**Product:** pneumatic two-jaw parallel gripper for a CNC lathe loader

**Who needs it and why**
- Turning shops load round steel blanks by hand between cycles. They want the loader to do it unattended.
- The gripper picks up a blank, carries it to the chuck and lets go once the chuck has clamped.

**Work and loads**
- Blanks are 42 mm in diameter and up to 90 mm long, about 1 kg.
- Grip at least 140 N a finger at 6 bar; the loader accelerates at up to 10 m/s².
- Open fingers clear the blank by at least 3 mm a side.
- Both fingers close equally, so the blank stays centred.
- If the air fails with the loader at rest, the blank must not drop.
- Fingers can be changed for other work.

**Fits**
- Loader wrist: a flat plate with two M6 screws, 42 mm apart along the gripping direction.
- Air: 6 bar from a 5/2 valve with throttles, through two 6 mm tubes on the side away from the wrist.
- Room for an M12 inductive switch that tells open jaws from closed ones.

**Limits**
- Height 240 mm, width 180 mm with jaws open, depth 90 mm with air fittings.
- Mass 2.7 kg.

**Duty and environment**
- Ten parts a minute, in coolant and steel chips, behind the lathe's doors.
- One million cycles between seal changes, which must leave the jaw drive in place.

**Business**
- 300 a year, in batches.
- Factory cost at most €650.
- We are a small maker of machine accessories with general machining and assembly. Foundries, moulders, sheet-metal shops, forges, heat treaters, platers, spring makers and catalogue suppliers are all within reach.

## Design

**What the blank asks of the fingers**

A 1 kg blank lifted at 10 m/s² pulls with about 20 N. If it can slip along its axis at a friction of 0.1, two fingers need 20 / (2 × 0.1) = 100 N each. The brief's 140 N adds a margin.

The fingers wrap part of the blank, with tips 15.5 mm from its axis when gripping. To clear a 21 mm radius by 3 mm they must move 8.5 mm. I add 1.5 mm of closing reserve, so that the blank stops the fingers before the piston reaches its own stop. That makes 10 mm the least travel; I choose 11.3 mm.

The blank sits 101 mm above the jaw's sliding sole. At 160 N a finger, my rating, the tipping moment is 160 × 0.097 = 15.5 N m a jaw. This moment, more than the grip itself, sizes the guide and the piston.

**One piston, two cranks**

Two pistons lying along the jaws would make a shorter gripper, with bores of about 25 mm. They would also need racks and a pinion to centre the blank, and two sets of seals and springs. One upright piston centres both jaws by itself.

A wedge could turn its motion sideways. At 20 degrees, 10 mm of jaw travel takes 27 mm of stroke, 19 mm more than I use, which spends nearly all the spare height. A wedge steep enough for an 8 mm stroke loses about 20% of its force at a friction of 0.1.

Bell cranks on dry bushes avoid both. Their arms are 17 and 24 mm, so 8 mm of stroke gives 8 × 24 / 17 = 11.3 mm a jaw. Each crank swings 13.6 degrees either side of its middle position.

**Bore, spring and lost force**

With a 45 mm bore and 14 mm rod, 6 bar pulls 0.6 × π/4 × (45² − 14²) = 862 N. A closing spring above the piston adds about 480 N on the work. Each jaw gets (862 + 480) / 2 × 17/24 = 475 N before friction.

Tipping presses the jaw's foot against the slot at both ends, about 41 mm apart. At a poor friction of 0.2 this leaves 475 / (1 + 0.2 × 2 × 97/41) = 244 N. Noses and seals take more, so I rate the gripper at 160 N.

To open, 6 bar pushes 0.6 × π/4 × 45² = 954 N against the spring's 690 N at full stroke. That leaves 264 N for seals and guides; a 40 mm bore would leave only 64 N.

The spring also helps if the air fails. It keeps 480 / 2 × 17/24 = 170 N on each finger, or 87 N at the same poor friction. That holds 17.4 N along the blank against its 9.8 N weight. Losses as in the rating leave 17.4 × 160/244 = 11.4 N; a 320 N spring would leave 7.6 N and could drop the blank. A check valve would hold only as long as the seals did.

**Guiding the jaws in chips**

Ball rails would waste less force, but rails, carriages and their wipers cost more and dislike coolant. Each jaw instead has a foot 42 mm long in a T-slot 22 mm wide and 12 mm high, with 0.04 mm play. The foot is wholly inside the body when gripping.

The body is 42CrMo4, so the guide can be hardened and ground in the same piece. Jaws, cranks and rod are case-hardened 16MnCr5. A post of 12 × 13.5 mm carries each finger. Its weakest section, at the lower screw hole, sees about 160 × 71.5 / 189 = 60 N/mm² at the rated grip. If one finger touches first and friction takes nothing, it gets 1,342 × 17/24 = 951 N, which gives 360 N/mm². The core yields at about 600 N/mm², but fatigue at the threaded holes has still to be worked out before release.

A thin tongue on each jaw covers the channel between them. One slides under the other, and they still overlap by 1.4 mm with the jaws open. Side gaps of 0.25 mm, and 0.75 mm at the rod's bore, let some coolant in, so two drains leave the crank cavity at the rear.

**Pivots and the way in**

Each crank turns on a bought 10 mm dowel through a PTFE-lined bush. With the whole pull on one side, the pin takes √(1,342² + 951²) = 1,645 N, or 14 N/mm² on the bush. The dowel is pressed into the rear wall and steadied by a screwed cap in front. The cap's opening also gives access to lift the crank into its jaw during assembly.

**Seals that come out from below**

The cylinder is aluminium, hard anodised, and held by four M4 bolts. Behind it lie the piston, spring and a flanged bronze bushing that seals the rod. Spring and air press the bushing onto the body, so it needs no screws. With the piston off, it pulls out over the rod while cranks and jaws stay in place.

**Making 300 a year**

Castings or forgings would need tooling spread over few pieces, and the guide and bores would still be machined. Cost therefore favours bar stock.
- Body: turned, then milled; the cavity has round ends and the T-slot is open at both ends for the cutter.
- Cylinder, caps, piston, rod and bushing: turned, with tool run-outs in the cylinder and caps. The rod's slots are milled.
- Jaws, cranks and fingers: milled. One finger shape serves both sides.
- Switch bracket and flag: laser-cut and bent sheet.
- Bought: dowels, bushes, seals, guide ring, wiper, nipples, elbows and screws. The spring is coiled to order from 4 mm silicon-chrome wire and shot-peened, since it reaches about 960 N/mm² with the jaws open.

**Wrist, air and switch**

The flange has a front flat with two M6 threads 42 mm apart. The cylinder's flat lies 0.5 mm further back, so only the flange touches the wrist. Both air elbows are at the rear.

The bracket takes an M12 switch and sits on the right end of the body, under the flag on the right jaw. A flag 3 mm shorter would still cover 2.7 mm of the switch's face with the jaws open. Slots let the flag be set 2.5 mm either way.

**Order of assembly**

1. Lay the cranks in the rod's slots and lower all three into the body, onto the cavity's floor.
2. Slide in the jaws, lift each crank into its notch, press in the dowels and screw in the caps.
3. From below, fit the bushing with its seals, the spigot seal, spring and piston, then the piston screw.
4. Bolt on the cylinder; add nipples and elbows.
5. Fit flag, fingers and bracket.

**Check against the brief**

- Grip of 140 N: rated 160 N; to be tested, since it depends on friction.
- Clearance of 3 mm: met, 4.3 mm a side.
- Equal closing: to be tested. The common rod drives both jaws, but play at the crank noses leaves each jaw about 0.3 mm free until its finger bears, and foot play lets the seat rock by about 0.1 mm.
- Air failure at rest: not shown. The sum gives 11.4 N against 9.8 N only if all losses shrink with the force, and part of the seal friction doesn't. The seals' drag without air and the spring's tolerance must be put into it before release. An oily blank or a grip away from its middle could use up that margin, so both are to be tested, as is opening against the spring at 6 bar.
- Changeable fingers: met, two M5 screws each.
- Wrist and air: met. The wrist flat is only 13 mm high, so forces across it pry on the screws at a 6 mm lever. Even with gripper and blank, 3.4 kg, all at the blank's height, 20 m/s² puts 3.4 × 20 × 147.5 / 6 = 1,670 N on the two, against about 9 kN of preload in each 8.8 screw.
- Switch: room met, switching to be tested. With the jaws shut, the flag's inner edge lies 1 mm onto the switch's 12 mm face. Opening moves it 11.3 mm, so it clears the face by 1 + 11.3 − 12 = 0.3 mm. On a blank it covers 12 − 1 − 1.5 = 9.5 mm. The switch cannot tell a gripped blank from an empty closed gripper.
- Height 240 mm: met, 217 mm.
- Width 180 mm: met, 140 mm open.
- Depth 90 mm: met, 75 mm.
- Mass 2.7 kg: met, 2.42 kg.
- Ten parts a minute and a million cycles, in coolant and chips: to be tested. Both piston stops are metal, so the valve throttles must be set, and the guides need regular grease.
- Seal change with the drive in place: met.
- €650: not costed; parts, heat treatment and assembly must be priced before release. Bar stock, one piston, catalogue pivots and a common finger serve it.

design.py (build123d, millimetres) builds the pieces and their assembly, and ends with product, the parts list, where each made piece names the folder of its shop programs. Its other words: bodies: what moves as one, the first standing still; joins: how the copies of a body hold; joints: a tree, each at 0 in the pose drawn; flexible: thin and springy; stops: copies that meet at the end of a range; loops: pins that close a linkage; springs: their two ends; order: each copy with the way it comes from, and how far; show: about six seconds of the product at work; stands: false if it is held, hung or bolted down; mounted: what a wall, door or bench holds; along: threaded on before the wire is fixed; part_of: the larger machine; yearly: how many are made in a year; spec: the ratings, loads, sizes and flows of such a product.

FILE: design.py
"""Pneumatic two-jaw parallel gripper: a piston swings two bell cranks, which slide the jaws in a T-slot."""
from itertools import pairwise
from math import asin, cos, degrees, pi, radians, sin

from build123d import *


FIT = 0.04  # play of running and locating fits, taken off the inner piece
SEAT_FIT = 0.1  # play of the caps' heads in their recesses
EDGE = 0.6  # chamfer of outer edges
TAP_DRILL = {4: 3.3, 5: 4.2, 6: 5}
CLEARANCE = {4: 4.5, 5: 5.5, 6: 6.6}

# Body: heights from the underside of the flange
BODY_W, BODY_D, BODY_H = 90, 36, 72.5
FLANGE_D, FLANGE_FLATS, FLANGE_T, FLANGE_EDGE = 81, 58, 14, 1
BLOCK_Z, ROOT_R = 15.5, 1
MOUNT_X, MOUNT_MOUTH, MOUNT_THREAD, MOUNT_DRILL = 21, 7, 10, 13  # two M6 holes
CHANNEL, ROD_WAY, LIP_EDGE = 14, 15, 0.3
GUIDE_W, GUIDE_H, GUIDE_Z = 22, 12, 53.5  # head of the T-slot
CAVITY_L, CAVITY_Z = 76, 18  # its straight walls reach past the cranks' hubs
PIVOT_X, PIVOT_Z = 22, 33.5
DRAIN_D, DRAIN_Z, DRAIN_L = 6, CAVITY_Z + 2.5, 12  # two drains at the rear, level with the cavity's floor
SPIGOT_H, SPIGOT_GROOVE_Z = 10, -8.5
RECESS_D, RECESS_Z = 38, 11.5  # takes the spring and the bushing's flange
PORT_THREAD, PORT_DRILL = 5.5, 11  # M5 closing port, open to the recess

# Caps and pivots
CAP_D, CAP_HEAD, CAP_EDGE, CAP_SLOT_W = 34, 3.5, 0.3, 2.5
CAP_SLOT_ANGLES = (0, 18)  # right, left
CAP_THREAD, CAP_PITCH, CAP_SLOT_DEPTH = 30, 1.5, 2  # M30 x 1.5, fitted with thread lock
CAP_RELIEF_D, CAP_RELIEF_W, CAP_LEAD, CAP_SOCKET = 27.7, 2.5, 1, 7
CAP_L = (BODY_D - CHANNEL) / 2
PIVOT_D, PIVOT_L, PIVOT_SOCKET, KNOCK_OUT_D = 10, 28, 7.5, 5  # ISO 8734 dowel, driven out from the rear
PIVOT_PRESS, PIVOT_SLIP = 0.025, 0.03  # it is tight in the rear wall and slides into the cap
LINER_D, LINER_L = 12, 12  # ISO 3547 wrapped bush in each crank
LINER_SEAT = LINER_D + 0.016  # F6, so that the pressed bush runs free on an h6 dowel

# Bell cranks
STROKE, INNER_ARM, UPPER_ARM = 8, 17, 24
INNER_NOSE, UPPER_NOSE, NOSE_PLAY = 6, 8, 0.12
INNER_TIP, UPPER_TIP = 1.2, 1.3  # only the noses' flanks bear, so each ends this far past its centre
CRANK_T, HUB_D, ARM_ROOT, ARM_NECK, CRANK_FILLET = 13.5, 18, 10, 3.5, 2.5
SWING = degrees(asin(STROKE / 2 / INNER_ARM))  # each way from mid-stroke
TRAVEL = STROKE * UPPER_ARM / INNER_ARM

# Master jaws: x from the outer face of the post, heights from the sole
POST_X, POST_W, POST_D, JAW_H = 31.5, 12, 13.5, 56.5
POST_HOLES, POST_MOUTH = (29.5, 49.5), 5.8  # M5, crossing
FLAG_HOLES, FLAG_THREAD, FLAG_DRILL = (35.5, 43.5), 9, 11  # M4, in the rear of the right post
FOOT_L, FOOT_OUT, NOTCH_DEPTH = 42, 11.5, 6
FOOT_IN, NOTCH_X = FOOT_OUT - FOOT_L, PIVOT_X - TRAVEL / 2 - POST_X

# Chip cover: the left jaw's tongue slides under the right jaw's, and they still overlap with the jaws open
TONGUE_T, TONGUE_GAP, UPPER_TONGUE_X = 2, 0.25, -39
LOWER_TONGUE_X, SLIT_X = -48, -14
LOWER_TONGUE_Z = GUIDE_H + 2 * TONGUE_GAP
UPPER_TONGUE_Z = LOWER_TONGUE_Z + TONGUE_T + TONGUE_GAP
SLIT_W, SLIT_Z = TONGUE_T + 2 * TONGUE_GAP, LOWER_TONGUE_Z + TONGUE_T / 2

# Greasing: a groove in each side of a foot leads to its loaded ends, up to the lips and down to the floor
GREASE_W, GREASE_DEPTH, GREASE_HOLE, GREASE_Z, GREASE_IN = 2.5, 1, 2, 9, FOOT_IN + 5
GREASE_PATH = [(GREASE_IN, GUIDE_H), (GREASE_IN, GREASE_Z), (0, GREASE_Z), (0, 0)]
NIPPLE_X, NIPPLE_Z = 26, GUIDE_Z + 7  # feeds the groove with the jaws shut, and the notch as well with them open
NIPPLE_D, NIPPLE_STUD, NIPPLE_AF, NIPPLE_H = 6, 5.5, 7, 3  # DIN 3405 A, M6

# Fingers: from the corner that sits on the post
TANG_T, TANG_L, BLADE_T, BLADE_IN, FINGER_L = 11.5, 35, 10, -8, 59.5
HEAD_H, TIP_X, BACK_X, BACK_Z = 30, -17.5, -2.5, 34.5
WORK_D, OVERTRAVEL = 42, 1.5  # the work stops each jaw this far before the piston meets the floor
SEAT_R, SEAT_X, SEAT_EDGE = WORK_D / 2, -POST_X - OVERTRAVEL, 2
SEAT_Z = FINGER_L - HEAD_H / 2
FLANK_Z, FLANK_WAY, FLANK_SLOPE = 26.5, 145, 3  # the head thins toward its tip
BEVEL_WAY, BEVEL_START = 11, 0.8  # bevel on the top edge, widening toward the tip
FINGER_CBORE_D, FINGER_CBORE = 9.5, 5.5

# Cylinder
CYL_D, CYL_FLATS, CYL_H, CYL_EDGE = 63, 57, 47.5, 1
BORE, FLOOR, CYL_PORT_Z = 45, 6, 9
LEAD_IN, MOUTH_D = 3, 46.6  # 15 degrees, for the rings
RUN_OUT_D, RUN_OUT_W, RUN_OUT_Z = 45.6, 6, FLOOR + 0.3  # room for the hone; the port opens into it
HARD_COAT = 0.025  # hard anodising closes the bore by its thickness; the spigot leaves room for it
SPIGOT_D = BORE - HARD_COAT - FIT
BOLT_CIRCLE, BOLT_ANGLE, BOLT_CBORE_D, BOLT_CBORE = 53, 60, 7.5, 4.5  # four M4 bolts
BOLT_THREAD, BOLT_DRILL = 8.5, 11
BOLTS = [(sx * BOLT_CIRCLE / 2 * cos(radians(BOLT_ANGLE)), sy * BOLT_CIRCLE / 2 * sin(radians(BOLT_ANGLE)))
         for sx, sy in ((1, 1), (-1, 1), (-1, -1), (1, -1))]

# O-rings (bore, cord) and their grooves (root diameter, width): squeezed 12% where they slide, 18 to 21% at rest
PISTON_RING, PISTON_GROOVE = (39, 3), (39.7, 4)
ROD_RING, ROD_GROOVE = (14, 2), (17.5, 2.5)
SPIGOT_RING, SPIGOT_GROOVE = (41, 2), (41.7, 2.5)
BUSH_RING, BUSH_GROOVE = (21, 1.5), (21.6, 2)
END_RING, END_GROOVE = (14, 1.5), (16.4, 2)

# The piston's guide ring and the rod's wiper
BAND_T, BAND_W, BAND_GAP, BAND_GROOVE = 1.5, 4, 2, (41.9, 4.15)
WIPER_D, WIPER_CASE, WIPER_H = 20, 3, 4.5

# Piston, rod, bushing and spring
PISTON_D, PISTON_H = BORE - 0.5, CYL_H - SPIGOT_H - STROKE - FLOOR
BOSS_D, BOSS_H, PISTON_GROOVE_Z, BAND_Z = 22, 5, 7.5, 16
PISTON_CBORE_D, PISTON_CBORE, SOCKET_Z, END_GROOVE_Z, POCKET_D, POCKET_Z = 11, 6.5, 10.5, 13.5, 34, 17
ROD_D, ROD_WEB, ROD_FILLET, ROD_CROWN, ROD_LEAD, ROD_THREAD, ROD_DRILL = 14, 5.6, 1.5, 6, 2, 18, 21
ROD_PLATE = 0.01  # hard chrome; the rod is drawn as ground, before plating
ROD_GROUND = ROD_D - FIT - 2 * ROD_PLATE
ROD_SLOT_Z = CYL_H + PIVOT_Z - STROKE / 2 - FLOOR - SOCKET_Z
ROD_L = ROD_SLOT_Z + INNER_NOSE / 2 + ROD_CROWN
BUSH_D, BUSH_NOSE, BUSH_TAIL, BUSH_FLANGE = 24, 8.5, 13.5, 2  # heights from the face on which the flange seats
ROD_GROOVE_Z, BUSH_GROOVE_Z = 1, 2.5
BUSH_MOUTH, BUSH_LEAD, BUSH_SEAT_Z = 25.2, 1.7, 22  # its seat in the body
SPRING_D, SPRING_WIRE, SPRING_COILS, SPRING_FREE = 33, 4, 3.5, 49  # 30 N/mm, 480 N on the work; SiCr wire, shot-peened
SPRING_L = CYL_H + RECESS_Z - BUSH_FLANGE - FLOOR - POCKET_Z

# Sensor bracket: from the middle of its lower edge, drawn for the body's left end and turned round to the right
BRACKET_T, BRACKET_R, BRACKET_W, BRACKET_H, BRACKET_L, BRACKET_CORNER = 2, 2, 30, 28, 29.5, 7
BRACKET_Y, BRACKET_Z, BRACKET_HOLE_Y, BRACKET_HOLE_Z = -2, 19, 10, 5
BRACKET_THREAD, BRACKET_DRILL = 7.3, 8.6
SENSOR_D, SENSOR_X = 12.5, 19.5  # takes an M12 x 1 proximity switch

# Flag: from its lower inner corner, behind the right post
FLAG_T, FLAG_R, FLAG_L, FLAG_H, FLAG_CORNER = 1.5, 1.5, 56, 33.5, 3  # its tab clears the switch with the jaws open
FLAG_X, FLAG_Z, TAB_W, TAB_L = -13, 21, 15, 10
FLAG_ADJUST = 5  # slots for setting the switching point
FLAG_SLOTS = [(-POST_W / 2 - FLAG_X, z - FLAG_Z) for z in FLAG_HOLES]

# Air elbows: both at the rear
ELBOW_STUD, ELBOW_H, ELBOW_L = 4, 12, 16

# Mouths of tapped holes, z pointing out of the piece
CLOSING_PORT = Location((0, FLANGE_FLATS / 2, FLANGE_T / 2), (-90, 0, 0))
OPENING_PORT = Location((0, CYL_FLATS / 2, CYL_PORT_Z), (-90, 0, 0))
BRACKET_SCREWS = [Rot(Z=180) * Location((-BODY_W / 2, BRACKET_Y + y, BRACKET_Z + BRACKET_HOLE_Z), (0, -90, 0))
                  for y in (-BRACKET_HOLE_Y, BRACKET_HOLE_Y)]  # on the right end, with the switch under the flag's tab
NIPPLES = [Location((x, BODY_D / 2, z), (-90, 0, 0))  # one for each guide, one for the rod's head
           for x, z in ((NIPPLE_X, NIPPLE_Z), (-NIPPLE_X, NIPPLE_Z), (0, PIVOT_Z))]
FLAG_SCREWS = [Location((-POST_W / 2, POST_D / 2, z), (-90, 0, 0)) for z in FLAG_HOLES]

BASE = (Align.CENTER, Align.CENTER, Align.MIN)
HUNG = (Align.CENTER, Align.CENTER, Align.MAX)


def tapped_hole(size, thread, drill, mouth=None):
    """Blind tapped hole with its drill point, down from z = 0."""
    r, core = size / 2, TAP_DRILL[size] / 2
    lip = [(mouth / 2, 0), (r, r - mouth / 2)] if mouth else [(r, 0)]
    with BuildPart(mode=Mode.PRIVATE) as hole:
        with BuildSketch(Plane.XZ):
            Polygon((0, 0), *lip, (r, -thread), (core, -thread), (core, -drill), (0, -drill - 0.6 * core), align=None)
        revolve()
    return hole.part


def make_body():
    front = Plane.XZ.offset(BODY_D / 2)
    with BuildPart() as body:
        # flange and the neck under the block
        Cylinder(FLANGE_D / 2, BLOCK_Z, align=BASE)
        with BuildSketch(Plane.YZ) as section:
            Rectangle(FLANGE_FLATS, FLANGE_T, align=(Align.CENTER, Align.MIN))
            chamfer(section.vertices().group_by(Axis.Y)[-1], FLANGE_EDGE)
            Rectangle(BODY_D, BODY_H, align=(Align.CENTER, Align.MIN))
            fillet([v for v in section.vertices() if abs(v.X) == BODY_D / 2 and v.Y == FLANGE_T], ROOT_R)
        extrude(amount=FLANGE_D, both=True, mode=Mode.INTERSECT)
        # block
        with Locations((0, 0, BLOCK_Z)):
            Box(BODY_W, BODY_D, BODY_H - BLOCK_Z, align=BASE)
        chamfer(body.edges().filter_by(Axis.Z).group_by(Axis.Z)[-1], EDGE)
        chamfer(body.edges().group_by(Axis.Z)[-1], EDGE)
        # spigot with its seal groove
        Cylinder(SPIGOT_D / 2, SPIGOT_H, align=HUNG)
        chamfer(body.edges().sort_by(Axis.Z)[0], EDGE)
        with BuildSketch(Plane.XY.offset(SPIGOT_GROOVE_Z)):
            Circle(BORE / 2)
            Circle(SPIGOT_GROOVE[0] / 2, mode=Mode.SUBTRACT)
        extrude(amount=SPIGOT_GROOVE[1], mode=Mode.SUBTRACT)
        # spring recess, bushing seat and the way for the rod
        with BuildSketch(Plane.XZ):
            Polygon((0, -SPIGOT_H), (RECESS_D / 2, -SPIGOT_H), (RECESS_D / 2, RECESS_Z), (BUSH_MOUTH / 2, RECESS_Z),
                    (BUSH_D / 2, RECESS_Z + BUSH_LEAD), (BUSH_D / 2, BUSH_SEAT_Z), (ROD_WAY / 2, BUSH_SEAT_Z), (ROD_WAY / 2, BODY_H),
                    (0, BODY_H), align=None)
        revolve(mode=Mode.SUBTRACT)
        # T-slot with its chamfered lips, and crank cavity
        with BuildSketch(Plane.YZ):
            with Locations((0, GUIDE_Z)):
                Rectangle(GUIDE_W, GUIDE_H, align=(Align.CENTER, Align.MIN))
                Rectangle(CHANNEL, BODY_H, align=(Align.CENTER, Align.MIN))
            with Locations((0, BODY_H)):
                RegularPolygon(CHANNEL / 2 + LIP_EDGE, 4)
        extrude(amount=BODY_W, both=True, mode=Mode.SUBTRACT)
        with BuildSketch(Plane.XY.offset(CAVITY_Z)):
            SlotOverall(CAVITY_L, CHANNEL)
        extrude(amount=GUIDE_Z - CAVITY_Z, mode=Mode.SUBTRACT)
        # cap seats, in line with the pivot holes of the rear wall
        with Locations(front), Locations((PIVOT_X, PIVOT_Z), (-PIVOT_X, PIVOT_Z)):
            CounterSinkHole(CAP_D / 2, CAP_D / 2 + EDGE, CAP_HEAD, 90)
            Hole(CAP_THREAD / 2, CAP_L + 2 * CAP_PITCH)
            Hole((CAP_THREAD - CAP_PITCH) / 2, CAP_L + CHANNEL)
            Hole((PIVOT_D - PIVOT_PRESS) / 2, CAP_L + CHANNEL + PIVOT_SOCKET)
            Hole(KNOCK_OUT_D / 2)
        # drains and grease points
        with Locations(*[Location((x, BODY_D / 2, DRAIN_Z), (-90, 0, 0)) for x in (PIVOT_X, -PIVOT_X)]):
            Cylinder(DRAIN_D / 2, DRAIN_L, align=HUNG, mode=Mode.SUBTRACT)
        with Locations(*NIPPLES):
            Cylinder(NIPPLE_D / 2, CAP_L + 1, align=HUNG, mode=Mode.SUBTRACT)
        # mounting holes, bracket holes, bolt holes, closing port
        with Locations(Plane.XZ.offset(FLANGE_FLATS / 2)), Locations((MOUNT_X, FLANGE_T / 2), (-MOUNT_X, FLANGE_T / 2)):
            add(tapped_hole(6, MOUNT_THREAD, MOUNT_DRILL, MOUNT_MOUTH), mode=Mode.SUBTRACT)
        with Locations(*BRACKET_SCREWS):
            add(tapped_hole(5, BRACKET_THREAD, BRACKET_DRILL), mode=Mode.SUBTRACT)
        with Locations(*[Location(at, (180, 0, 0)) for at in BOLTS]):
            add(tapped_hole(4, BOLT_THREAD, BOLT_DRILL), mode=Mode.SUBTRACT)
        with Locations(CLOSING_PORT):
            add(tapped_hole(5, PORT_THREAD, PORT_DRILL), mode=Mode.SUBTRACT)
    return body.part


def make_cylinder():
    with BuildPart() as cylinder:
        with BuildSketch(Plane.XZ):
            Polygon((0, 0), (CYL_D / 2 - CYL_EDGE, 0), (CYL_D / 2, CYL_EDGE), (CYL_D / 2, CYL_H), (MOUTH_D / 2, CYL_H),
                    (BORE / 2, CYL_H - LEAD_IN), (BORE / 2, FLOOR), (0, FLOOR), align=None)
            with Locations((0, RUN_OUT_Z)):
                Rectangle(RUN_OUT_D / 2, RUN_OUT_W, align=Align.MIN, mode=Mode.SUBTRACT)
        revolve()
        Box(CYL_D, CYL_FLATS, CYL_H, align=BASE, mode=Mode.INTERSECT)
        with Locations(*[Location(at, (180, 0, 0)) for at in BOLTS]):
            CounterBoreHole(CLEARANCE[4] / 2, BOLT_CBORE_D / 2, BOLT_CBORE)
        with Locations(OPENING_PORT):  # M5
            Hole(2.5, CYL_FLATS / 2)
    return cylinder.part


def make_cap():
    with BuildPart() as cap:
        Cylinder((CAP_D - SEAT_FIT) / 2, CAP_HEAD, align=HUNG)
        chamfer(cap.edges().sort_by(Axis.Z)[-1], CAP_EDGE)
        with Locations((0, 0, -CAP_HEAD)):
            Cylinder(CAP_RELIEF_D / 2, CAP_RELIEF_W, align=HUNG)
        with Locations(Location((0, 0, -CAP_L), (180, 0, 0))):
            Cylinder(CAP_THREAD / 2, CAP_L - CAP_HEAD - CAP_RELIEF_W, align=HUNG)
            chamfer(cap.edges().sort_by(Axis.Z)[0], CAP_LEAD)
            CounterSinkHole((PIVOT_D + PIVOT_SLIP) / 2, PIVOT_D / 2 + CAP_EDGE, CAP_SOCKET, 90)
        Box(CAP_D, CAP_SLOT_W, CAP_SLOT_DEPTH, align=HUNG, mode=Mode.SUBTRACT)
    return cap.part


def make_bell_crank():
    with BuildPart() as crank:
        with BuildSketch() as outline:
            Circle(HUB_D / 2)
            arms = ((90, UPPER_ARM, UPPER_NOSE, UPPER_TIP), (180, INNER_ARM, INNER_NOSE, INNER_TIP))
            for angle, arm, nose, _ in arms:
                Polygon((0, -ARM_ROOT / 2), (arm, -ARM_NECK / 2), (arm, ARM_NECK / 2), (0, ARM_ROOT / 2), align=None, rotation=angle)
                with PolarLocations(arm, 1, angle):
                    Circle((nose - NOSE_PLAY) / 2)
            fillet([v for e in outline.edges().filter_by(GeomType.LINE) for v in e.vertices()], CRANK_FILLET)
            for angle, arm, nose, tip in arms:
                with PolarLocations(arm + tip, 1, angle):
                    Rectangle(nose, nose, align=(Align.MIN, Align.CENTER), mode=Mode.SUBTRACT)
        extrude(amount=CRANK_T / 2, both=True)
        with Locations((0, 0, CRANK_T / 2)):
            CounterSinkHole(LINER_SEAT / 2, LINER_D / 2 + EDGE, CRANK_T, 90)
    return crank.part


def master_jaw(tongue_x, tongue_z):
    """What both jaws have in common."""
    side = (GUIDE_W - FIT) / 2
    with BuildPart(mode=Mode.PRIVATE) as jaw:
        # foot, chamfered all round: it leads into the T-slot and clears the corners that the wheel leaves there
        with Locations((FOOT_IN + FOOT_L / 2, 0, GUIDE_H / 2)):
            Box(FOOT_L, 2 * side, GUIDE_H - FIT)
        blank = jaw.part
        for axis in (Axis.X, Axis.Y, Axis.Z):
            add(blank.chamfer(EDGE, None, blank.edges().filter_by(axis)), mode=Mode.INTERSECT)
        # post
        with BuildSketch(Plane.XY.offset(GUIDE_H - FIT / 2)) as post:
            Rectangle(POST_W, POST_D, align=(Align.MAX, Align.CENTER))
            chamfer(post.vertices(), EDGE)
        extrude(amount=JAW_H - GUIDE_H + FIT / 2)
        chamfer(jaw.edges().group_by(Axis.Z)[-1], EDGE / 2)
        # tongue, on a rib from the post to the foot's end
        with BuildSketch(Plane.XZ):
            Polygon((-POST_W / 2, GUIDE_H / 2), (-POST_W / 2, tongue_z + TONGUE_T), (tongue_x, tongue_z + TONGUE_T),
                    (tongue_x, tongue_z), (FOOT_IN, tongue_z), (FOOT_IN, GUIDE_H / 2), align=None)
        extrude(amount=POST_D / 2, both=True)
        # notch for the crank, with a lead-in
        with BuildSketch(Plane.XZ), Locations((NOTCH_X, FIT / 2)):
            Rectangle(UPPER_NOSE, NOTCH_DEPTH - FIT / 2, align=(Align.CENTER, Align.MIN))
            RegularPolygon(UPPER_NOSE / 2 + EDGE, 4)
        extrude(amount=GUIDE_W, both=True, mode=Mode.SUBTRACT)
        # grease grooves, and the hole that joins them
        with BuildSketch(Plane.XZ.offset(side), Plane.XZ.offset(-side)):
            for a, b in pairwise(GREASE_PATH):
                SlotCenterPoint((Vector(a) + Vector(b)) / 2, b, GREASE_W)
        extrude(amount=GREASE_DEPTH, both=True, mode=Mode.SUBTRACT)
        with Locations(Plane.XZ), Locations((-POST_W / 2, GREASE_Z)):
            Hole(GREASE_HOLE / 2)
        for z in POST_HOLES:
            with Locations(Location((-POST_W / 2, -POST_D / 2, z), (90, 0, 0)), Location((-POST_W / 2, POST_D / 2, z), (-90, 0, 0)),
                           Location((0, 0, z), (0, 90, 0))):
                CounterSinkHole(2.5, POST_MOUTH / 2, POST_D, 90)
    return jaw.part


def make_left_jaw():
    return master_jaw(LOWER_TONGUE_X, LOWER_TONGUE_Z)


def make_right_jaw():
    """Slit for the other jaw's tongue, and tapped for the flag."""
    with BuildPart() as jaw:
        add(master_jaw(UPPER_TONGUE_X, UPPER_TONGUE_Z))
        with BuildSketch(Plane.XZ):
            SlotCenterPoint((FOOT_IN, SLIT_Z), (SLIT_X, SLIT_Z), SLIT_W)
        extrude(amount=GUIDE_W, both=True, mode=Mode.SUBTRACT)
        with Locations(*FLAG_SCREWS):
            add(tapped_hole(4, FLAG_THREAD, FLAG_DRILL), mode=Mode.SUBTRACT)
    return jaw.part


def finger_outline():
    with BuildSketch(mode=Mode.PRIVATE) as outline:
        Polygon((0, 0), (0, -TANG_L), (TANG_T, -TANG_L), (TANG_T, BACK_Z), (BACK_X, FINGER_L), (TIP_X, FINGER_L),
                (TIP_X, FINGER_L - HEAD_H), (BLADE_IN, FINGER_L - HEAD_H), (BLADE_IN, 0), align=None)
        with Locations((SEAT_X, SEAT_Z)):
            Circle(SEAT_R, mode=Mode.SUBTRACT)
    return outline.sketch


def make_finger():
    with BuildPart() as finger:
        with BuildSketch(Plane.XZ):
            add(finger_outline())
        extrude(amount=POST_D / 2)
        with Locations(Plane.XZ.offset(BLADE_T / 2)):
            Box(2 * FINGER_L, FINGER_L, POST_D, align=(Align.CENTER, Align.MIN, Align.MIN), mode=Mode.SUBTRACT)
            with Locations(Pos(BLADE_IN, FLANK_Z) * Rot(Z=FLANK_WAY) * Rot(Y=FLANK_SLOPE)):
                Box(FINGER_L, 2 * FINGER_L, POST_D, align=(Align.MIN, Align.CENTER, Align.MIN), mode=Mode.SUBTRACT)
            with Locations(Pos(BACK_X, FINGER_L - BEVEL_START) * Rot(Z=BEVEL_WAY) * Rot(X=-45)):
                Box(FINGER_L, BLADE_T * 2, BLADE_T, align=BASE, mode=Mode.SUBTRACT)
            with Locations((SEAT_X, SEAT_Z)):
                Cone(SEAT_R, SEAT_R + SEAT_EDGE, SEAT_EDGE, align=HUNG, mode=Mode.SUBTRACT)
        mirror(about=Plane.XZ)
        with Locations(*[Location((TANG_T, 0, z - JAW_H), (0, 90, 0)) for z in POST_HOLES]):
            CounterBoreHole(CLEARANCE[5] / 2, FINGER_CBORE_D / 2, FINGER_CBORE)
    return finger.part


def make_piston_rod():
    r = ROD_GROUND / 2
    with BuildPart() as rod:
        with BuildSketch(Plane.XZ):
            Polygon((0, 0), (r - EDGE, 0), (r, ROD_LEAD), (r, ROD_L - EDGE), (r - EDGE, ROD_L), (0, ROD_L), align=None)
        revolve()
        with BuildSketch(Plane.XZ), Locations((0, ROD_SLOT_Z)), PolarLocations(ROD_WEB / 2, 2):  # drive head
            RectangleRounded(ROD_D, INNER_NOSE, ROD_FILLET, align=(Align.MIN, Align.CENTER))
        extrude(amount=ROD_D, both=True, mode=Mode.SUBTRACT)
        with Locations(Rot(X=180)):
            add(tapped_hole(6, ROD_THREAD, ROD_DRILL), mode=Mode.SUBTRACT)
    return rod.part


def make_piston():
    with BuildPart() as piston:
        with BuildSketch(Plane.XZ) as section:
            Rectangle(BOSS_D / 2, BOSS_H, align=Align.MIN)
            with Locations((0, BOSS_H)):
                Rectangle(PISTON_D / 2, PISTON_H - BOSS_H, align=Align.MIN)
            chamfer(section.vertices().group_by(Axis.X)[-1], EDGE)
            for (root, width), z in ((PISTON_GROOVE, PISTON_GROOVE_Z), (BAND_GROOVE, BAND_Z)):
                with Locations((root / 2, z)):
                    Rectangle(BORE, width, align=Align.MIN, mode=Mode.SUBTRACT)
            with Locations((0, END_GROOVE_Z)):
                Rectangle(END_GROOVE[0] / 2, END_GROOVE[1], align=Align.MIN, mode=Mode.SUBTRACT)
        revolve()
        with Locations((0, 0, PISTON_H)):
            Hole(POCKET_D / 2, PISTON_H - POCKET_Z)
            Hole(ROD_D / 2, PISTON_H - SOCKET_Z)
        with Locations(Rot(X=180)):
            CounterBoreHole(CLEARANCE[6] / 2, PISTON_CBORE_D / 2, PISTON_CBORE)
    return piston.part


def make_rod_bushing():
    """Spring and air both press its flange onto the body; with the piston off, it pulls out over the rod."""
    with BuildPart() as bushing:
        with BuildSketch(Plane.XZ) as section:
            with Locations((0, -BUSH_TAIL)):
                Rectangle((BUSH_D - FIT) / 2, BUSH_TAIL + BUSH_NOSE, align=Align.MIN)
            chamfer(section.vertices().group_by(Axis.X)[-1], EDGE)
            Rectangle(SPRING_D / 2, BUSH_FLANGE, align=(Align.MIN, Align.MAX))
            with Locations((0, ROD_GROOVE_Z)):
                Rectangle(ROD_GROOVE[0] / 2, ROD_GROOVE[1], align=Align.MIN, mode=Mode.SUBTRACT)
            with Locations((BUSH_GROOVE[0] / 2, BUSH_GROOVE_Z)):
                Rectangle(BUSH_D, BUSH_GROOVE[1], align=Align.MIN, mode=Mode.SUBTRACT)
        revolve()
        with Locations((0, 0, BUSH_NOSE)):
            CounterBoreHole(ROD_D / 2, WIPER_D / 2, WIPER_CASE)
    return bushing.part


def make_closing_spring():
    with BuildPart() as spring:
        Cylinder(SPRING_D / 2, SPRING_L, align=BASE)
        Hole(SPRING_D / 2 - SPRING_WIRE)
    return spring.part


def make_sensor_bracket():
    with BuildPart() as bracket:
        with BuildSketch(Plane.XZ) as section:
            Polygon((0, 0), (0, BRACKET_H), (-BRACKET_L, BRACKET_H), (-BRACKET_L, BRACKET_H - BRACKET_T),
                    (-BRACKET_T, BRACKET_H - BRACKET_T), (-BRACKET_T, 0), align=None)
            fillet(section.vertices().sort_by_distance((0, BRACKET_H))[0], BRACKET_R + BRACKET_T)
            fillet(section.vertices().sort_by_distance((-BRACKET_T, BRACKET_H - BRACKET_T))[0], BRACKET_R)
        extrude(amount=BRACKET_W / 2, both=True)
        chamfer(bracket.edges().filter_by(Axis.Z).group_by(Axis.X)[0], BRACKET_CORNER)
        with Locations((-SENSOR_X, 0, BRACKET_H)):
            Hole(SENSOR_D / 2)
        with Locations(Plane.YZ), Locations((-BRACKET_HOLE_Y, BRACKET_HOLE_Z), (BRACKET_HOLE_Y, BRACKET_HOLE_Z)):
            Hole(CLEARANCE[5] / 2)
    return bracket.part


def make_flag():
    with BuildPart() as flag:
        with BuildSketch(Plane.XZ) as plate:
            Rectangle(FLAG_L, FLAG_H, align=Align.MIN)
            fillet(plate.vertices().group_by(Axis.Y)[-1], FLAG_CORNER)
            with Locations(*FLAG_SLOTS):
                SlotCenterToCenter(FLAG_ADJUST, CLEARANCE[4], mode=Mode.SUBTRACT)
        extrude(amount=-FLAG_T)
        with BuildSketch(Plane.YZ.offset(FLAG_L)):  # tab, bent forward
            with Locations((-FLAG_R, 0)):
                Circle(FLAG_R + FLAG_T)
                Circle(FLAG_R, mode=Mode.SUBTRACT)
                Rectangle(TAB_L, TAB_L, align=(Align.MIN, Align.MAX), mode=Mode.INTERSECT)
            with Locations((-FLAG_R, -FLAG_R)):
                Rectangle(TAB_L - FLAG_R, FLAG_T, align=Align.MAX)
        extrude(amount=-TAB_W)
    return flag.part


def make_screw(size, length):
    """ISO 4762 socket cap screw."""
    head, key = {4: (7, 3), 5: (8.5, 4), 6: (10, 5)}[size]
    with BuildPart() as screw:
        Cylinder(head / 2, size, align=BASE)
        chamfer(screw.edges().sort_by(Axis.Z)[-1], size / 10)
        Cylinder(size / 2, length, align=HUNG)
        chamfer(screw.edges().sort_by(Axis.Z)[0], size / 10)
        with BuildSketch(Plane.XY.offset(size)):
            RegularPolygon(key / 2, 6, major_radius=False)
        extrude(amount=-0.55 * size, mode=Mode.SUBTRACT)
    return screw.part


def make_o_ring(bore, cord):
    with BuildPart() as ring:
        Torus((bore + cord) / 2, cord / 2)
    return ring.part


def make_pivot_shaft():
    """ISO 8734 dowel."""
    with BuildPart() as shaft:
        Cylinder(PIVOT_D / 2, PIVOT_L, align=BASE)
        chamfer(shaft.edges().filter_by(GeomType.CIRCLE), EDGE)
    return shaft.part


def make_crank_bush():
    """ISO 3547 wrapped bush."""
    with BuildPart() as bush:
        Cylinder((LINER_D + FIT) / 2, LINER_L)
        Hole((PIVOT_D + FIT) / 2)
    return bush.part


def make_guide_ring():
    with BuildPart() as ring:
        Cylinder(BAND_GROOVE[0] / 2 + BAND_T, BAND_W)
        Hole(BAND_GROOVE[0] / 2)
        Box(BAND_GAP, BORE, BAND_W, align=(Align.CENTER, Align.MIN, Align.CENTER), mode=Mode.SUBTRACT)
    return ring.part


def make_wiper():
    """Cased wiper; its lip is drawn into the rod."""
    r = ROD_D / 2
    with BuildPart() as wiper:
        with BuildSketch(Plane.XZ):
            Polygon((r + 0.8, 0), ((WIPER_D + FIT) / 2, 0), ((WIPER_D + FIT) / 2, WIPER_CASE), (r + 1.5, WIPER_CASE),
                    (r + 0.4, WIPER_H), (r - 0.2, WIPER_H), (r + 0.8, WIPER_CASE / 2), align=None)
        revolve()
    return wiper.part


def make_nipple():
    """DIN 3405 A funnel nipple, M6."""
    with BuildPart() as nipple:
        Cylinder(NIPPLE_D / 2, NIPPLE_STUD, align=HUNG)
        with BuildSketch():
            RegularPolygon(NIPPLE_AF / 2, 6, major_radius=False)
        extrude(amount=NIPPLE_H)
        with Locations((0, 0, NIPPLE_H)):
            CounterSinkHole(1, 2.5, NIPPLE_H, 90)
    return nipple.part


def make_elbow():
    """Swivelling push-in elbow, M5 to 6 mm tube."""
    outlet = Plane.YZ.shift_origin((0, 0, ELBOW_H))
    with BuildPart() as elbow:
        Cylinder(2.5, ELBOW_STUD, align=HUNG)
        with BuildSketch():
            RegularPolygon(4, 6, major_radius=False)
        extrude(amount=4)
        Cylinder(3.9, ELBOW_H, align=BASE)
        with Locations(outlet):
            Sphere(4.8)
            Cylinder(5.2, ELBOW_L, align=BASE)
        with Locations((0, 0, ELBOW_H)):
            Cylinder(1.25, ELBOW_H + ELBOW_STUD, align=HUNG, mode=Mode.SUBTRACT)
        with Locations(outlet):
            Cylinder(1.5, ELBOW_L, align=BASE, mode=Mode.SUBTRACT)
        with Locations(outlet.offset(ELBOW_L)):
            Hole(3, ELBOW_L - 2)
    return elbow.part


# Places in the gripper, jaws closed
ON_BODY = Pos(0, 0, CYL_H)
SIDES = [Rot(), Rot(Z=180)]  # right, left
AXLE_Z, SOLE_Z = CYL_H + PIVOT_Z, CYL_H + GUIDE_Z
ON_PIVOT = Location((PIVOT_X, 0, AXLE_Z), (90, 0, SWING))
ON_JAW = Pos(POST_X, 0, SOLE_Z)
ON_BUSH = ON_BODY * Pos(0, 0, RECESS_Z)
ON_PISTON = Pos(0, 0, FLOOR)

if __name__ == "__main__":
    cap, shaft, crank, finger, elbow = make_cap(), make_pivot_shaft(), make_bell_crank(), make_finger(), make_elbow()
    assembly = Compound(children=[
        ON_BODY * make_body(),  # Body-1
        Pos() * make_cylinder(),  # Cylinder-1
        *[Location((x, -BODY_D / 2, AXLE_Z), (90, 0, a)) * cap for x, a in zip((PIVOT_X, -PIVOT_X), CAP_SLOT_ANGLES)],  # Cap
        *[Location((x, CHANNEL / 2 + PIVOT_SOCKET, AXLE_Z), (90, 0, 0)) * shaft for x in (PIVOT_X, -PIVOT_X)],  # Pivot shaft
        *[side * ON_PIVOT * crank for side in SIDES],  # Bell crank
        *[side * ON_PIVOT * make_crank_bush() for side in SIDES],  # Crank bush
        SIDES[0] * ON_JAW * make_right_jaw(),  # Right jaw-1
        SIDES[1] * ON_JAW * make_left_jaw(),  # Left jaw-1
        *[side * ON_JAW * Pos(0, 0, JAW_H) * finger for side in SIDES],  # Finger
        ON_PISTON * make_piston(),  # Piston-1
        ON_PISTON * Pos(0, 0, SOCKET_Z) * make_piston_rod(),  # Piston rod-1
        ON_PISTON * Pos(0, 0, POCKET_Z) * make_closing_spring(),  # Closing spring-1
        ON_BUSH * make_rod_bushing(),  # Rod bushing-1
        ON_BODY * Rot(Z=180) * Pos(-BODY_W / 2, BRACKET_Y, BRACKET_Z) * make_sensor_bracket(),  # Sensor bracket-1
        ON_JAW * Pos(FLAG_X, POST_D / 2, FLAG_Z) * make_flag(),  # Flag-1
        ON_BUSH * Pos(0, 0, BUSH_NOSE - WIPER_CASE) * make_wiper(),  # Rod wiper-1
        ON_PISTON * Pos(0, 0, BAND_Z + BAND_GROOVE[1] / 2) * make_guide_ring(),  # Piston guide ring-1
        ON_PISTON * Pos(0, 0, PISTON_GROOVE_Z + PISTON_GROOVE[1] / 2) * make_o_ring(*PISTON_RING),  # Piston seal-1
        ON_PISTON * Pos(0, 0, END_GROOVE_Z + END_GROOVE[1] / 2) * make_o_ring(*END_RING),  # Rod end seal-1
        ON_BUSH * Pos(0, 0, ROD_GROOVE_Z + ROD_GROOVE[1] / 2) * make_o_ring(*ROD_RING),  # Rod seal-1
        ON_BUSH * Pos(0, 0, BUSH_GROOVE_Z + BUSH_GROOVE[1] / 2) * make_o_ring(*BUSH_RING),  # Bushing seal-1
        ON_BODY * Pos(0, 0, SPIGOT_GROOVE_Z + SPIGOT_GROOVE[1] / 2) * make_o_ring(*SPIGOT_RING),  # Cylinder seal-1
        ON_PISTON * Location((0, 0, PISTON_CBORE), (180, 0, 0)) * make_screw(6, 20),  # Piston screw, thread lock-1
        *[Location((x, y, BOLT_CBORE), (180, 0, 0)) * make_screw(4, 50) for x, y in BOLTS],  # Cylinder bolt, thread lock
        *[side * ON_JAW * Location((TANG_T - FINGER_CBORE, 0, z), (0, 90, 0)) * make_screw(5, 16) for side in SIDES for z in POST_HOLES],  # Finger screw, thread lock
        *[ON_BODY * at * Pos(0, 0, BRACKET_T) * make_screw(5, 8) for at in BRACKET_SCREWS],  # Bracket screw, thread lock
        *[ON_JAW * at * Pos(0, 0, FLAG_T) * make_screw(4, 8) for at in FLAG_SCREWS],  # Flag screw, thread lock
        *[at * elbow for at in (ON_BODY * CLOSING_PORT, OPENING_PORT)],  # Air elbow
        *[ON_BODY * at * make_nipple() for at in NIPPLES],  # Grease nipple
    ])


def copies(name, *numbers):
    return [f"{name}-{n}" for n in numbers]


def put(names, way, travel, **more):
    return {"put": names, "from": way, "travel": travel, **more}


def o_ring(size):
    return {"bought": "ORING {}x{}".format(*size), "material": "rubber NBR", "finish": "black rubber"}


UP, DOWN, RIGHT, LEFT, FRONT, REAR = [0, 0, 1], [0, 0, -1], [1, 0, 0], [-1, 0, 0], [0, -1, 0], [0, 1, 0]
HANDS = [("right", 1, 1), ("left", -1, 2)]  # name, sign of x, copy
LOWERED = {name: [0, 0, -NOTCH_DEPTH] for name in ["Piston rod-1", *copies("Bell crank", 1, 2), *copies("Crank bush", 1, 2)]}
INNER_REACH, UPPER_REACH = INNER_ARM * cos(radians(SWING)), UPPER_ARM * cos(radians(SWING))
CAP_SEATS = [{"male": False, "d": CAP_THREAD, "pitch": CAP_PITCH, "from": [x, CAP_HEAD - BODY_D / 2, PIVOT_Z],
              "to": [x, -CHANNEL / 2, PIVOT_Z]} for x in (PIVOT_X, -PIVOT_X)]
BAR, GRIP = 6, 160  # supply pressure, and newtons on each finger
PULL = round(BAR / 10 * pi / 4 * (BORE**2 - ROD_D**2))

product = {
    "name": "Pneumatic two-jaw parallel gripper",
    "yearly": 300,
    "part_of": "CNC lathe loader",
    "stands": False,
    "mounted": ["Body-1"],
    "pieces": {
        "Body": {"folder": "body", "material": "alloy steel 42CrMo4", "finish": "#62553a steel", "threads": CAP_SEATS},
        "Cylinder": {"folder": "cylinder", "material": "aluminium 6061-T6", "finish": "aluminium"},
        "Cap": {"folder": "cap", "material": "steel C45", "finish": "blackened steel",
                "threads": [{"male": True, "d": CAP_THREAD, "pitch": CAP_PITCH, "from": [0, 0, -CAP_HEAD - CAP_RELIEF_W], "to": [0, 0, -CAP_L]}]},
        "Bell crank": {"folder": "bell_crank", "material": "case-hardening steel 16MnCr5", "finish": "steel"},
        "Right jaw": {"folder": "right_jaw", "material": "case-hardening steel 16MnCr5", "finish": "blackened steel"},
        "Left jaw": {"folder": "left_jaw", "material": "case-hardening steel 16MnCr5", "finish": "blackened steel"},
        "Finger": {"folder": "finger", "material": "steel C45", "finish": "#a87c56 copper"},
        "Piston": {"folder": "piston", "material": "aluminium 6061-T6", "finish": "aluminium"},
        "Piston rod": {"folder": "piston_rod", "material": "case-hardening steel 16MnCr5", "finish": "chrome"},
        "Closing spring": {"folder": "closing_spring", "material": "spring steel", "finish": "steel"},
        "Rod bushing": {"folder": "rod_bushing", "material": "bronze CuSn12", "finish": "bronze"},
        "Sensor bracket": {"folder": "sensor_bracket", "material": "structural steel S355", "finish": "blackened steel"},
        "Flag": {"folder": "flag", "material": "structural steel S355", "finish": "blackened steel"},
        "Pivot shaft": {"bought": "ISO 8734 hardened dowel pin 10 h6 x 28", "material": "bearing steel 100Cr6", "finish": "steel"},
        "Crank bush": {"bought": "ISO 3547 wrapped bush 10 x 12 x 12, PTFE lined, dry running", "material": "bronze", "finish": "bronze"},
        "Rod wiper": {"bought": "cased rod wiper 14 x 20 x 3/4.5", "material": "rubber NBR", "finish": "black rubber"},
        "Piston guide ring": {"bought": "split guide ring 45 x 42 x 4, filled PTFE", "material": "PTFE", "finish": "brown plastic", "flexible": True},
        # guides, noses and rings run in NLGI 2 EP lithium grease; regrease with the jaws shut, then open
        "Grease nipple": {"bought": "DIN 3405 A funnel grease nipple M6, for NLGI 2 EP lithium grease", "material": "steel", "finish": "zinc steel",
                          "threads": [{"male": True, "d": NIPPLE_D, "pitch": 1, "from": [0, 0, 0], "to": [0, 0, -NIPPLE_STUD]}]},
        "Piston seal": o_ring(PISTON_RING),
        "Rod end seal": o_ring(END_RING),
        "Rod seal": o_ring(ROD_RING),
        "Bushing seal": o_ring(BUSH_RING),
        "Cylinder seal": o_ring(SPIGOT_RING),
        "Piston screw, thread lock": {"bought": "ISO4762 M6x20", "finish": "blackened steel"},  # 5 N m, on aluminium
        "Cylinder bolt, thread lock": {"bought": "ISO4762 M4x50", "finish": "blackened steel"},  # 2 N m, on aluminium
        "Finger screw, thread lock": {"bought": "ISO4762 M5x16", "finish": "blackened steel"},
        "Bracket screw, thread lock": {"bought": "ISO4762 M5x8", "finish": "blackened steel"},
        "Flag screw, thread lock": {"bought": "ISO4762 M4x8", "finish": "blackened steel"},
        "Air elbow": {"bought": "swivel push-in elbow with seal, M5 to 6 mm tube, 10 bar", "finish": "black plastic", "grams": 4,
                      "threads": [{"male": True, "d": 5, "pitch": 0.8, "from": [0, 0, 0], "to": [0, 0, -ELBOW_STUD]}]},
    },
    "bodies": {
        "frame": ["Body-1"],
        "piston": ["Piston-1", "Piston rod-1", "Piston seal-1", "Piston guide ring-1", "Rod end seal-1", "Piston screw, thread lock-1"],
        "right crank": ["Bell crank-1", "Crank bush-1"],
        "left crank": ["Bell crank-2", "Crank bush-2"],
        "right jaw": ["Right jaw-1", "Finger-1", *copies("Finger screw, thread lock", 1, 2), "Flag-1", *copies("Flag screw, thread lock", 1, 2)],
        "left jaw": ["Left jaw-1", "Finger-2", *copies("Finger screw, thread lock", 3, 4)],
    },
    "joins": [["Rod wiper-1", "Rod bushing-1", "press"], *[[f"Pivot shaft-{n}", "Body-1", "press"] for n in (1, 2)],
              *[[f"Crank bush-{n}", f"Bell crank-{n}", "press"] for n in (1, 2)]],
    "joints": [
        {"name": "stroke", "type": "slide", "on": "frame", "moves": "piston", "at": [0, 0, CYL_H], "axis": UP, "range": [0, STROKE]},
        *[{"name": f"{hand} swing", "type": "hinge", "on": "frame", "moves": f"{hand} crank", "at": [s * PIVOT_X, 0, AXLE_Z],
           "axis": [0, s, 0], "range": [0, 2 * SWING]} for hand, s, n in HANDS],
        *[{"name": f"{hand} travel", "type": "slide", "on": "frame", "moves": f"{hand} jaw", "at": [s * PIVOT_X, 0, SOLE_Z + GUIDE_H / 2],
           "axis": [s, 0, 0], "range": [0, TRAVEL]} for hand, s, n in HANDS],
    ],
    "loops": [
        *[{"type": "slot", "between": ["piston", f"{hand} crank"], "at": [s * (PIVOT_X - INNER_REACH), 0, AXLE_Z - STROKE / 2],
           "axis": REAR, "along": RIGHT} for hand, s, n in HANDS],
        *[{"type": "slot", "between": [f"{hand} jaw", f"{hand} crank"], "at": [s * (PIVOT_X - TRAVEL / 2), 0, AXLE_Z + UPPER_REACH],
           "axis": REAR, "along": UP} for hand, s, n in HANDS],
    ],
    "stops": [{"joint": "stroke", "at": 0, "between": ["Piston-1", "Cylinder-1"]},
              {"joint": "stroke", "at": STROKE, "between": ["Piston-1", "Body-1"]}],
    "springs": [{"copy": "Closing spring-1", "from": ["piston", [0, 0, FLOOR + POCKET_Z]], "to": ["frame", [0, 0, CYL_H + RECESS_Z - BUSH_FLANGE]]}],
    "order": [
        {"put": ["Body-1"]},
        *[{"group": f"{hand} lever", "steps": [{"put": [f"Bell crank-{n}"]}, put([f"Crank bush-{n}"], [0, -s, 0], 15)]} for hand, s, n in HANDS],
        {"group": "drive", "steps": [{"put": ["Piston rod-1"]}, put(["@right lever"], RIGHT, 20), put(["@left lever"], LEFT, 20)]},
        put(["@drive"], UP, 110),  # the cranks come to rest on the cavity's floor, in sight through the cap seats
        put(["Right jaw-1"], RIGHT, 60, aside=LOWERED),
        put(["Left jaw-1"], LEFT, 70, aside=LOWERED),  # pushed together, the jaws have their notches over the noses
        put(copies("Pivot shaft", 1, 2), FRONT, 40),  # each crank is lifted into its notch by a drift, through its cap seat
        put(copies("Cap", 1, 2), FRONT, 20),  # with thread lock
        # all seals go on, and come off, from the cylinder's side
        {"group": "gland", "steps": [{"put": ["Rod bushing-1"]}, put(["Rod seal-1"], UP, 12), put(["Rod wiper-1"], UP, 10),
                                     put(["Bushing seal-1"], UP, 12)]},
        put(["@gland"], DOWN, 60),
        put(["Cylinder seal-1"], DOWN, 35),
        put(["Closing spring-1"], DOWN, 45),
        {"group": "sealed piston", "steps": [{"put": ["Piston-1"]}, put(["Piston seal-1"], DOWN, 20), put(["Piston guide ring-1"], UP, 12),
                                             put(["Rod end seal-1"], UP, 15)]},
        put(["@sealed piston"], DOWN, 25),
        put(["Piston screw, thread lock-1"], DOWN, 30),  # with the jaws held shut it bites just before the spring bears, and draws the piston home
        put(["Cylinder-1"], DOWN, 50),
        put(copies("Cylinder bolt, thread lock", 1, 2, 3, 4), DOWN, 60),
        put(copies("Grease nipple", 1, 2, 3), REAR, 10),
        put(copies("Air elbow", 1, 2), REAR, 10),
        put(["Flag-1"], REAR, 25),  # before the finger, whose tang then lines up against it
        put(copies("Flag screw, thread lock", 1, 2), REAR, 20),
        put(["Finger-1"], RIGHT, 45),
        put(copies("Finger screw, thread lock", 1, 2), RIGHT, 50),
        put(["Finger-2"], LEFT, 20),
        put(copies("Finger screw, thread lock", 3, 4), LEFT, 25),
        put(["Sensor bracket-1"], RIGHT, 15),
        put(copies("Bracket screw, thread lock", 1, 2), RIGHT, 40),
    ],
    "show": [{"move": {"stroke": STROKE}, "seconds": 1.5}, {"move": {"stroke": 0}, "seconds": 1.5}] * 2,
    "spec": {
        "size": [BODY_W + BRACKET_L, None, SOLE_Z + JAW_H + FINGER_L],
        "grams": 2420,
        "mates": [["Sensor bracket-1", "sensor bracket M12"], ["Body-1", "M6"], ["Air elbow-1", "push-in 6"], ["Air elbow-2", "push-in 6"]],
        "work": [{"drive": "stroke", "by": "fluid", "out": f"{hand} travel", "travel": TRAVEL, "newtons": GRIP, "rated": PULL}
                 for hand, s, n in HANDS],
        "loads": [{"in": "Cylinder-1", "bar": BAR},
                  *[{"on": f"Finger-{n}", "newtons": GRIP, "way": [s, 0, 0], "at": [s * (POST_X + SEAT_X + SEAT_R), 0, SOLE_Z + JAW_H + SEAT_Z]}
                    for hand, s, n in HANDS]],
        "flows": [{"of": "air", "bar": BAR, "in": [ELBOW_L - 1, FLANGE_FLATS / 2 + ELBOW_H, CYL_H + FLANGE_T / 2],
                   "out": [0, BORE / 2 - 2, CYL_H - SPIGOT_H - 2], "bore": 2},
                  {"of": "air", "bar": BAR, "in": [ELBOW_L - 1, CYL_FLATS / 2 + ELBOW_H, CYL_PORT_Z],
                   "out": [0, 4 - BORE / 2, CYL_PORT_Z], "bore": 2}],
    },
}
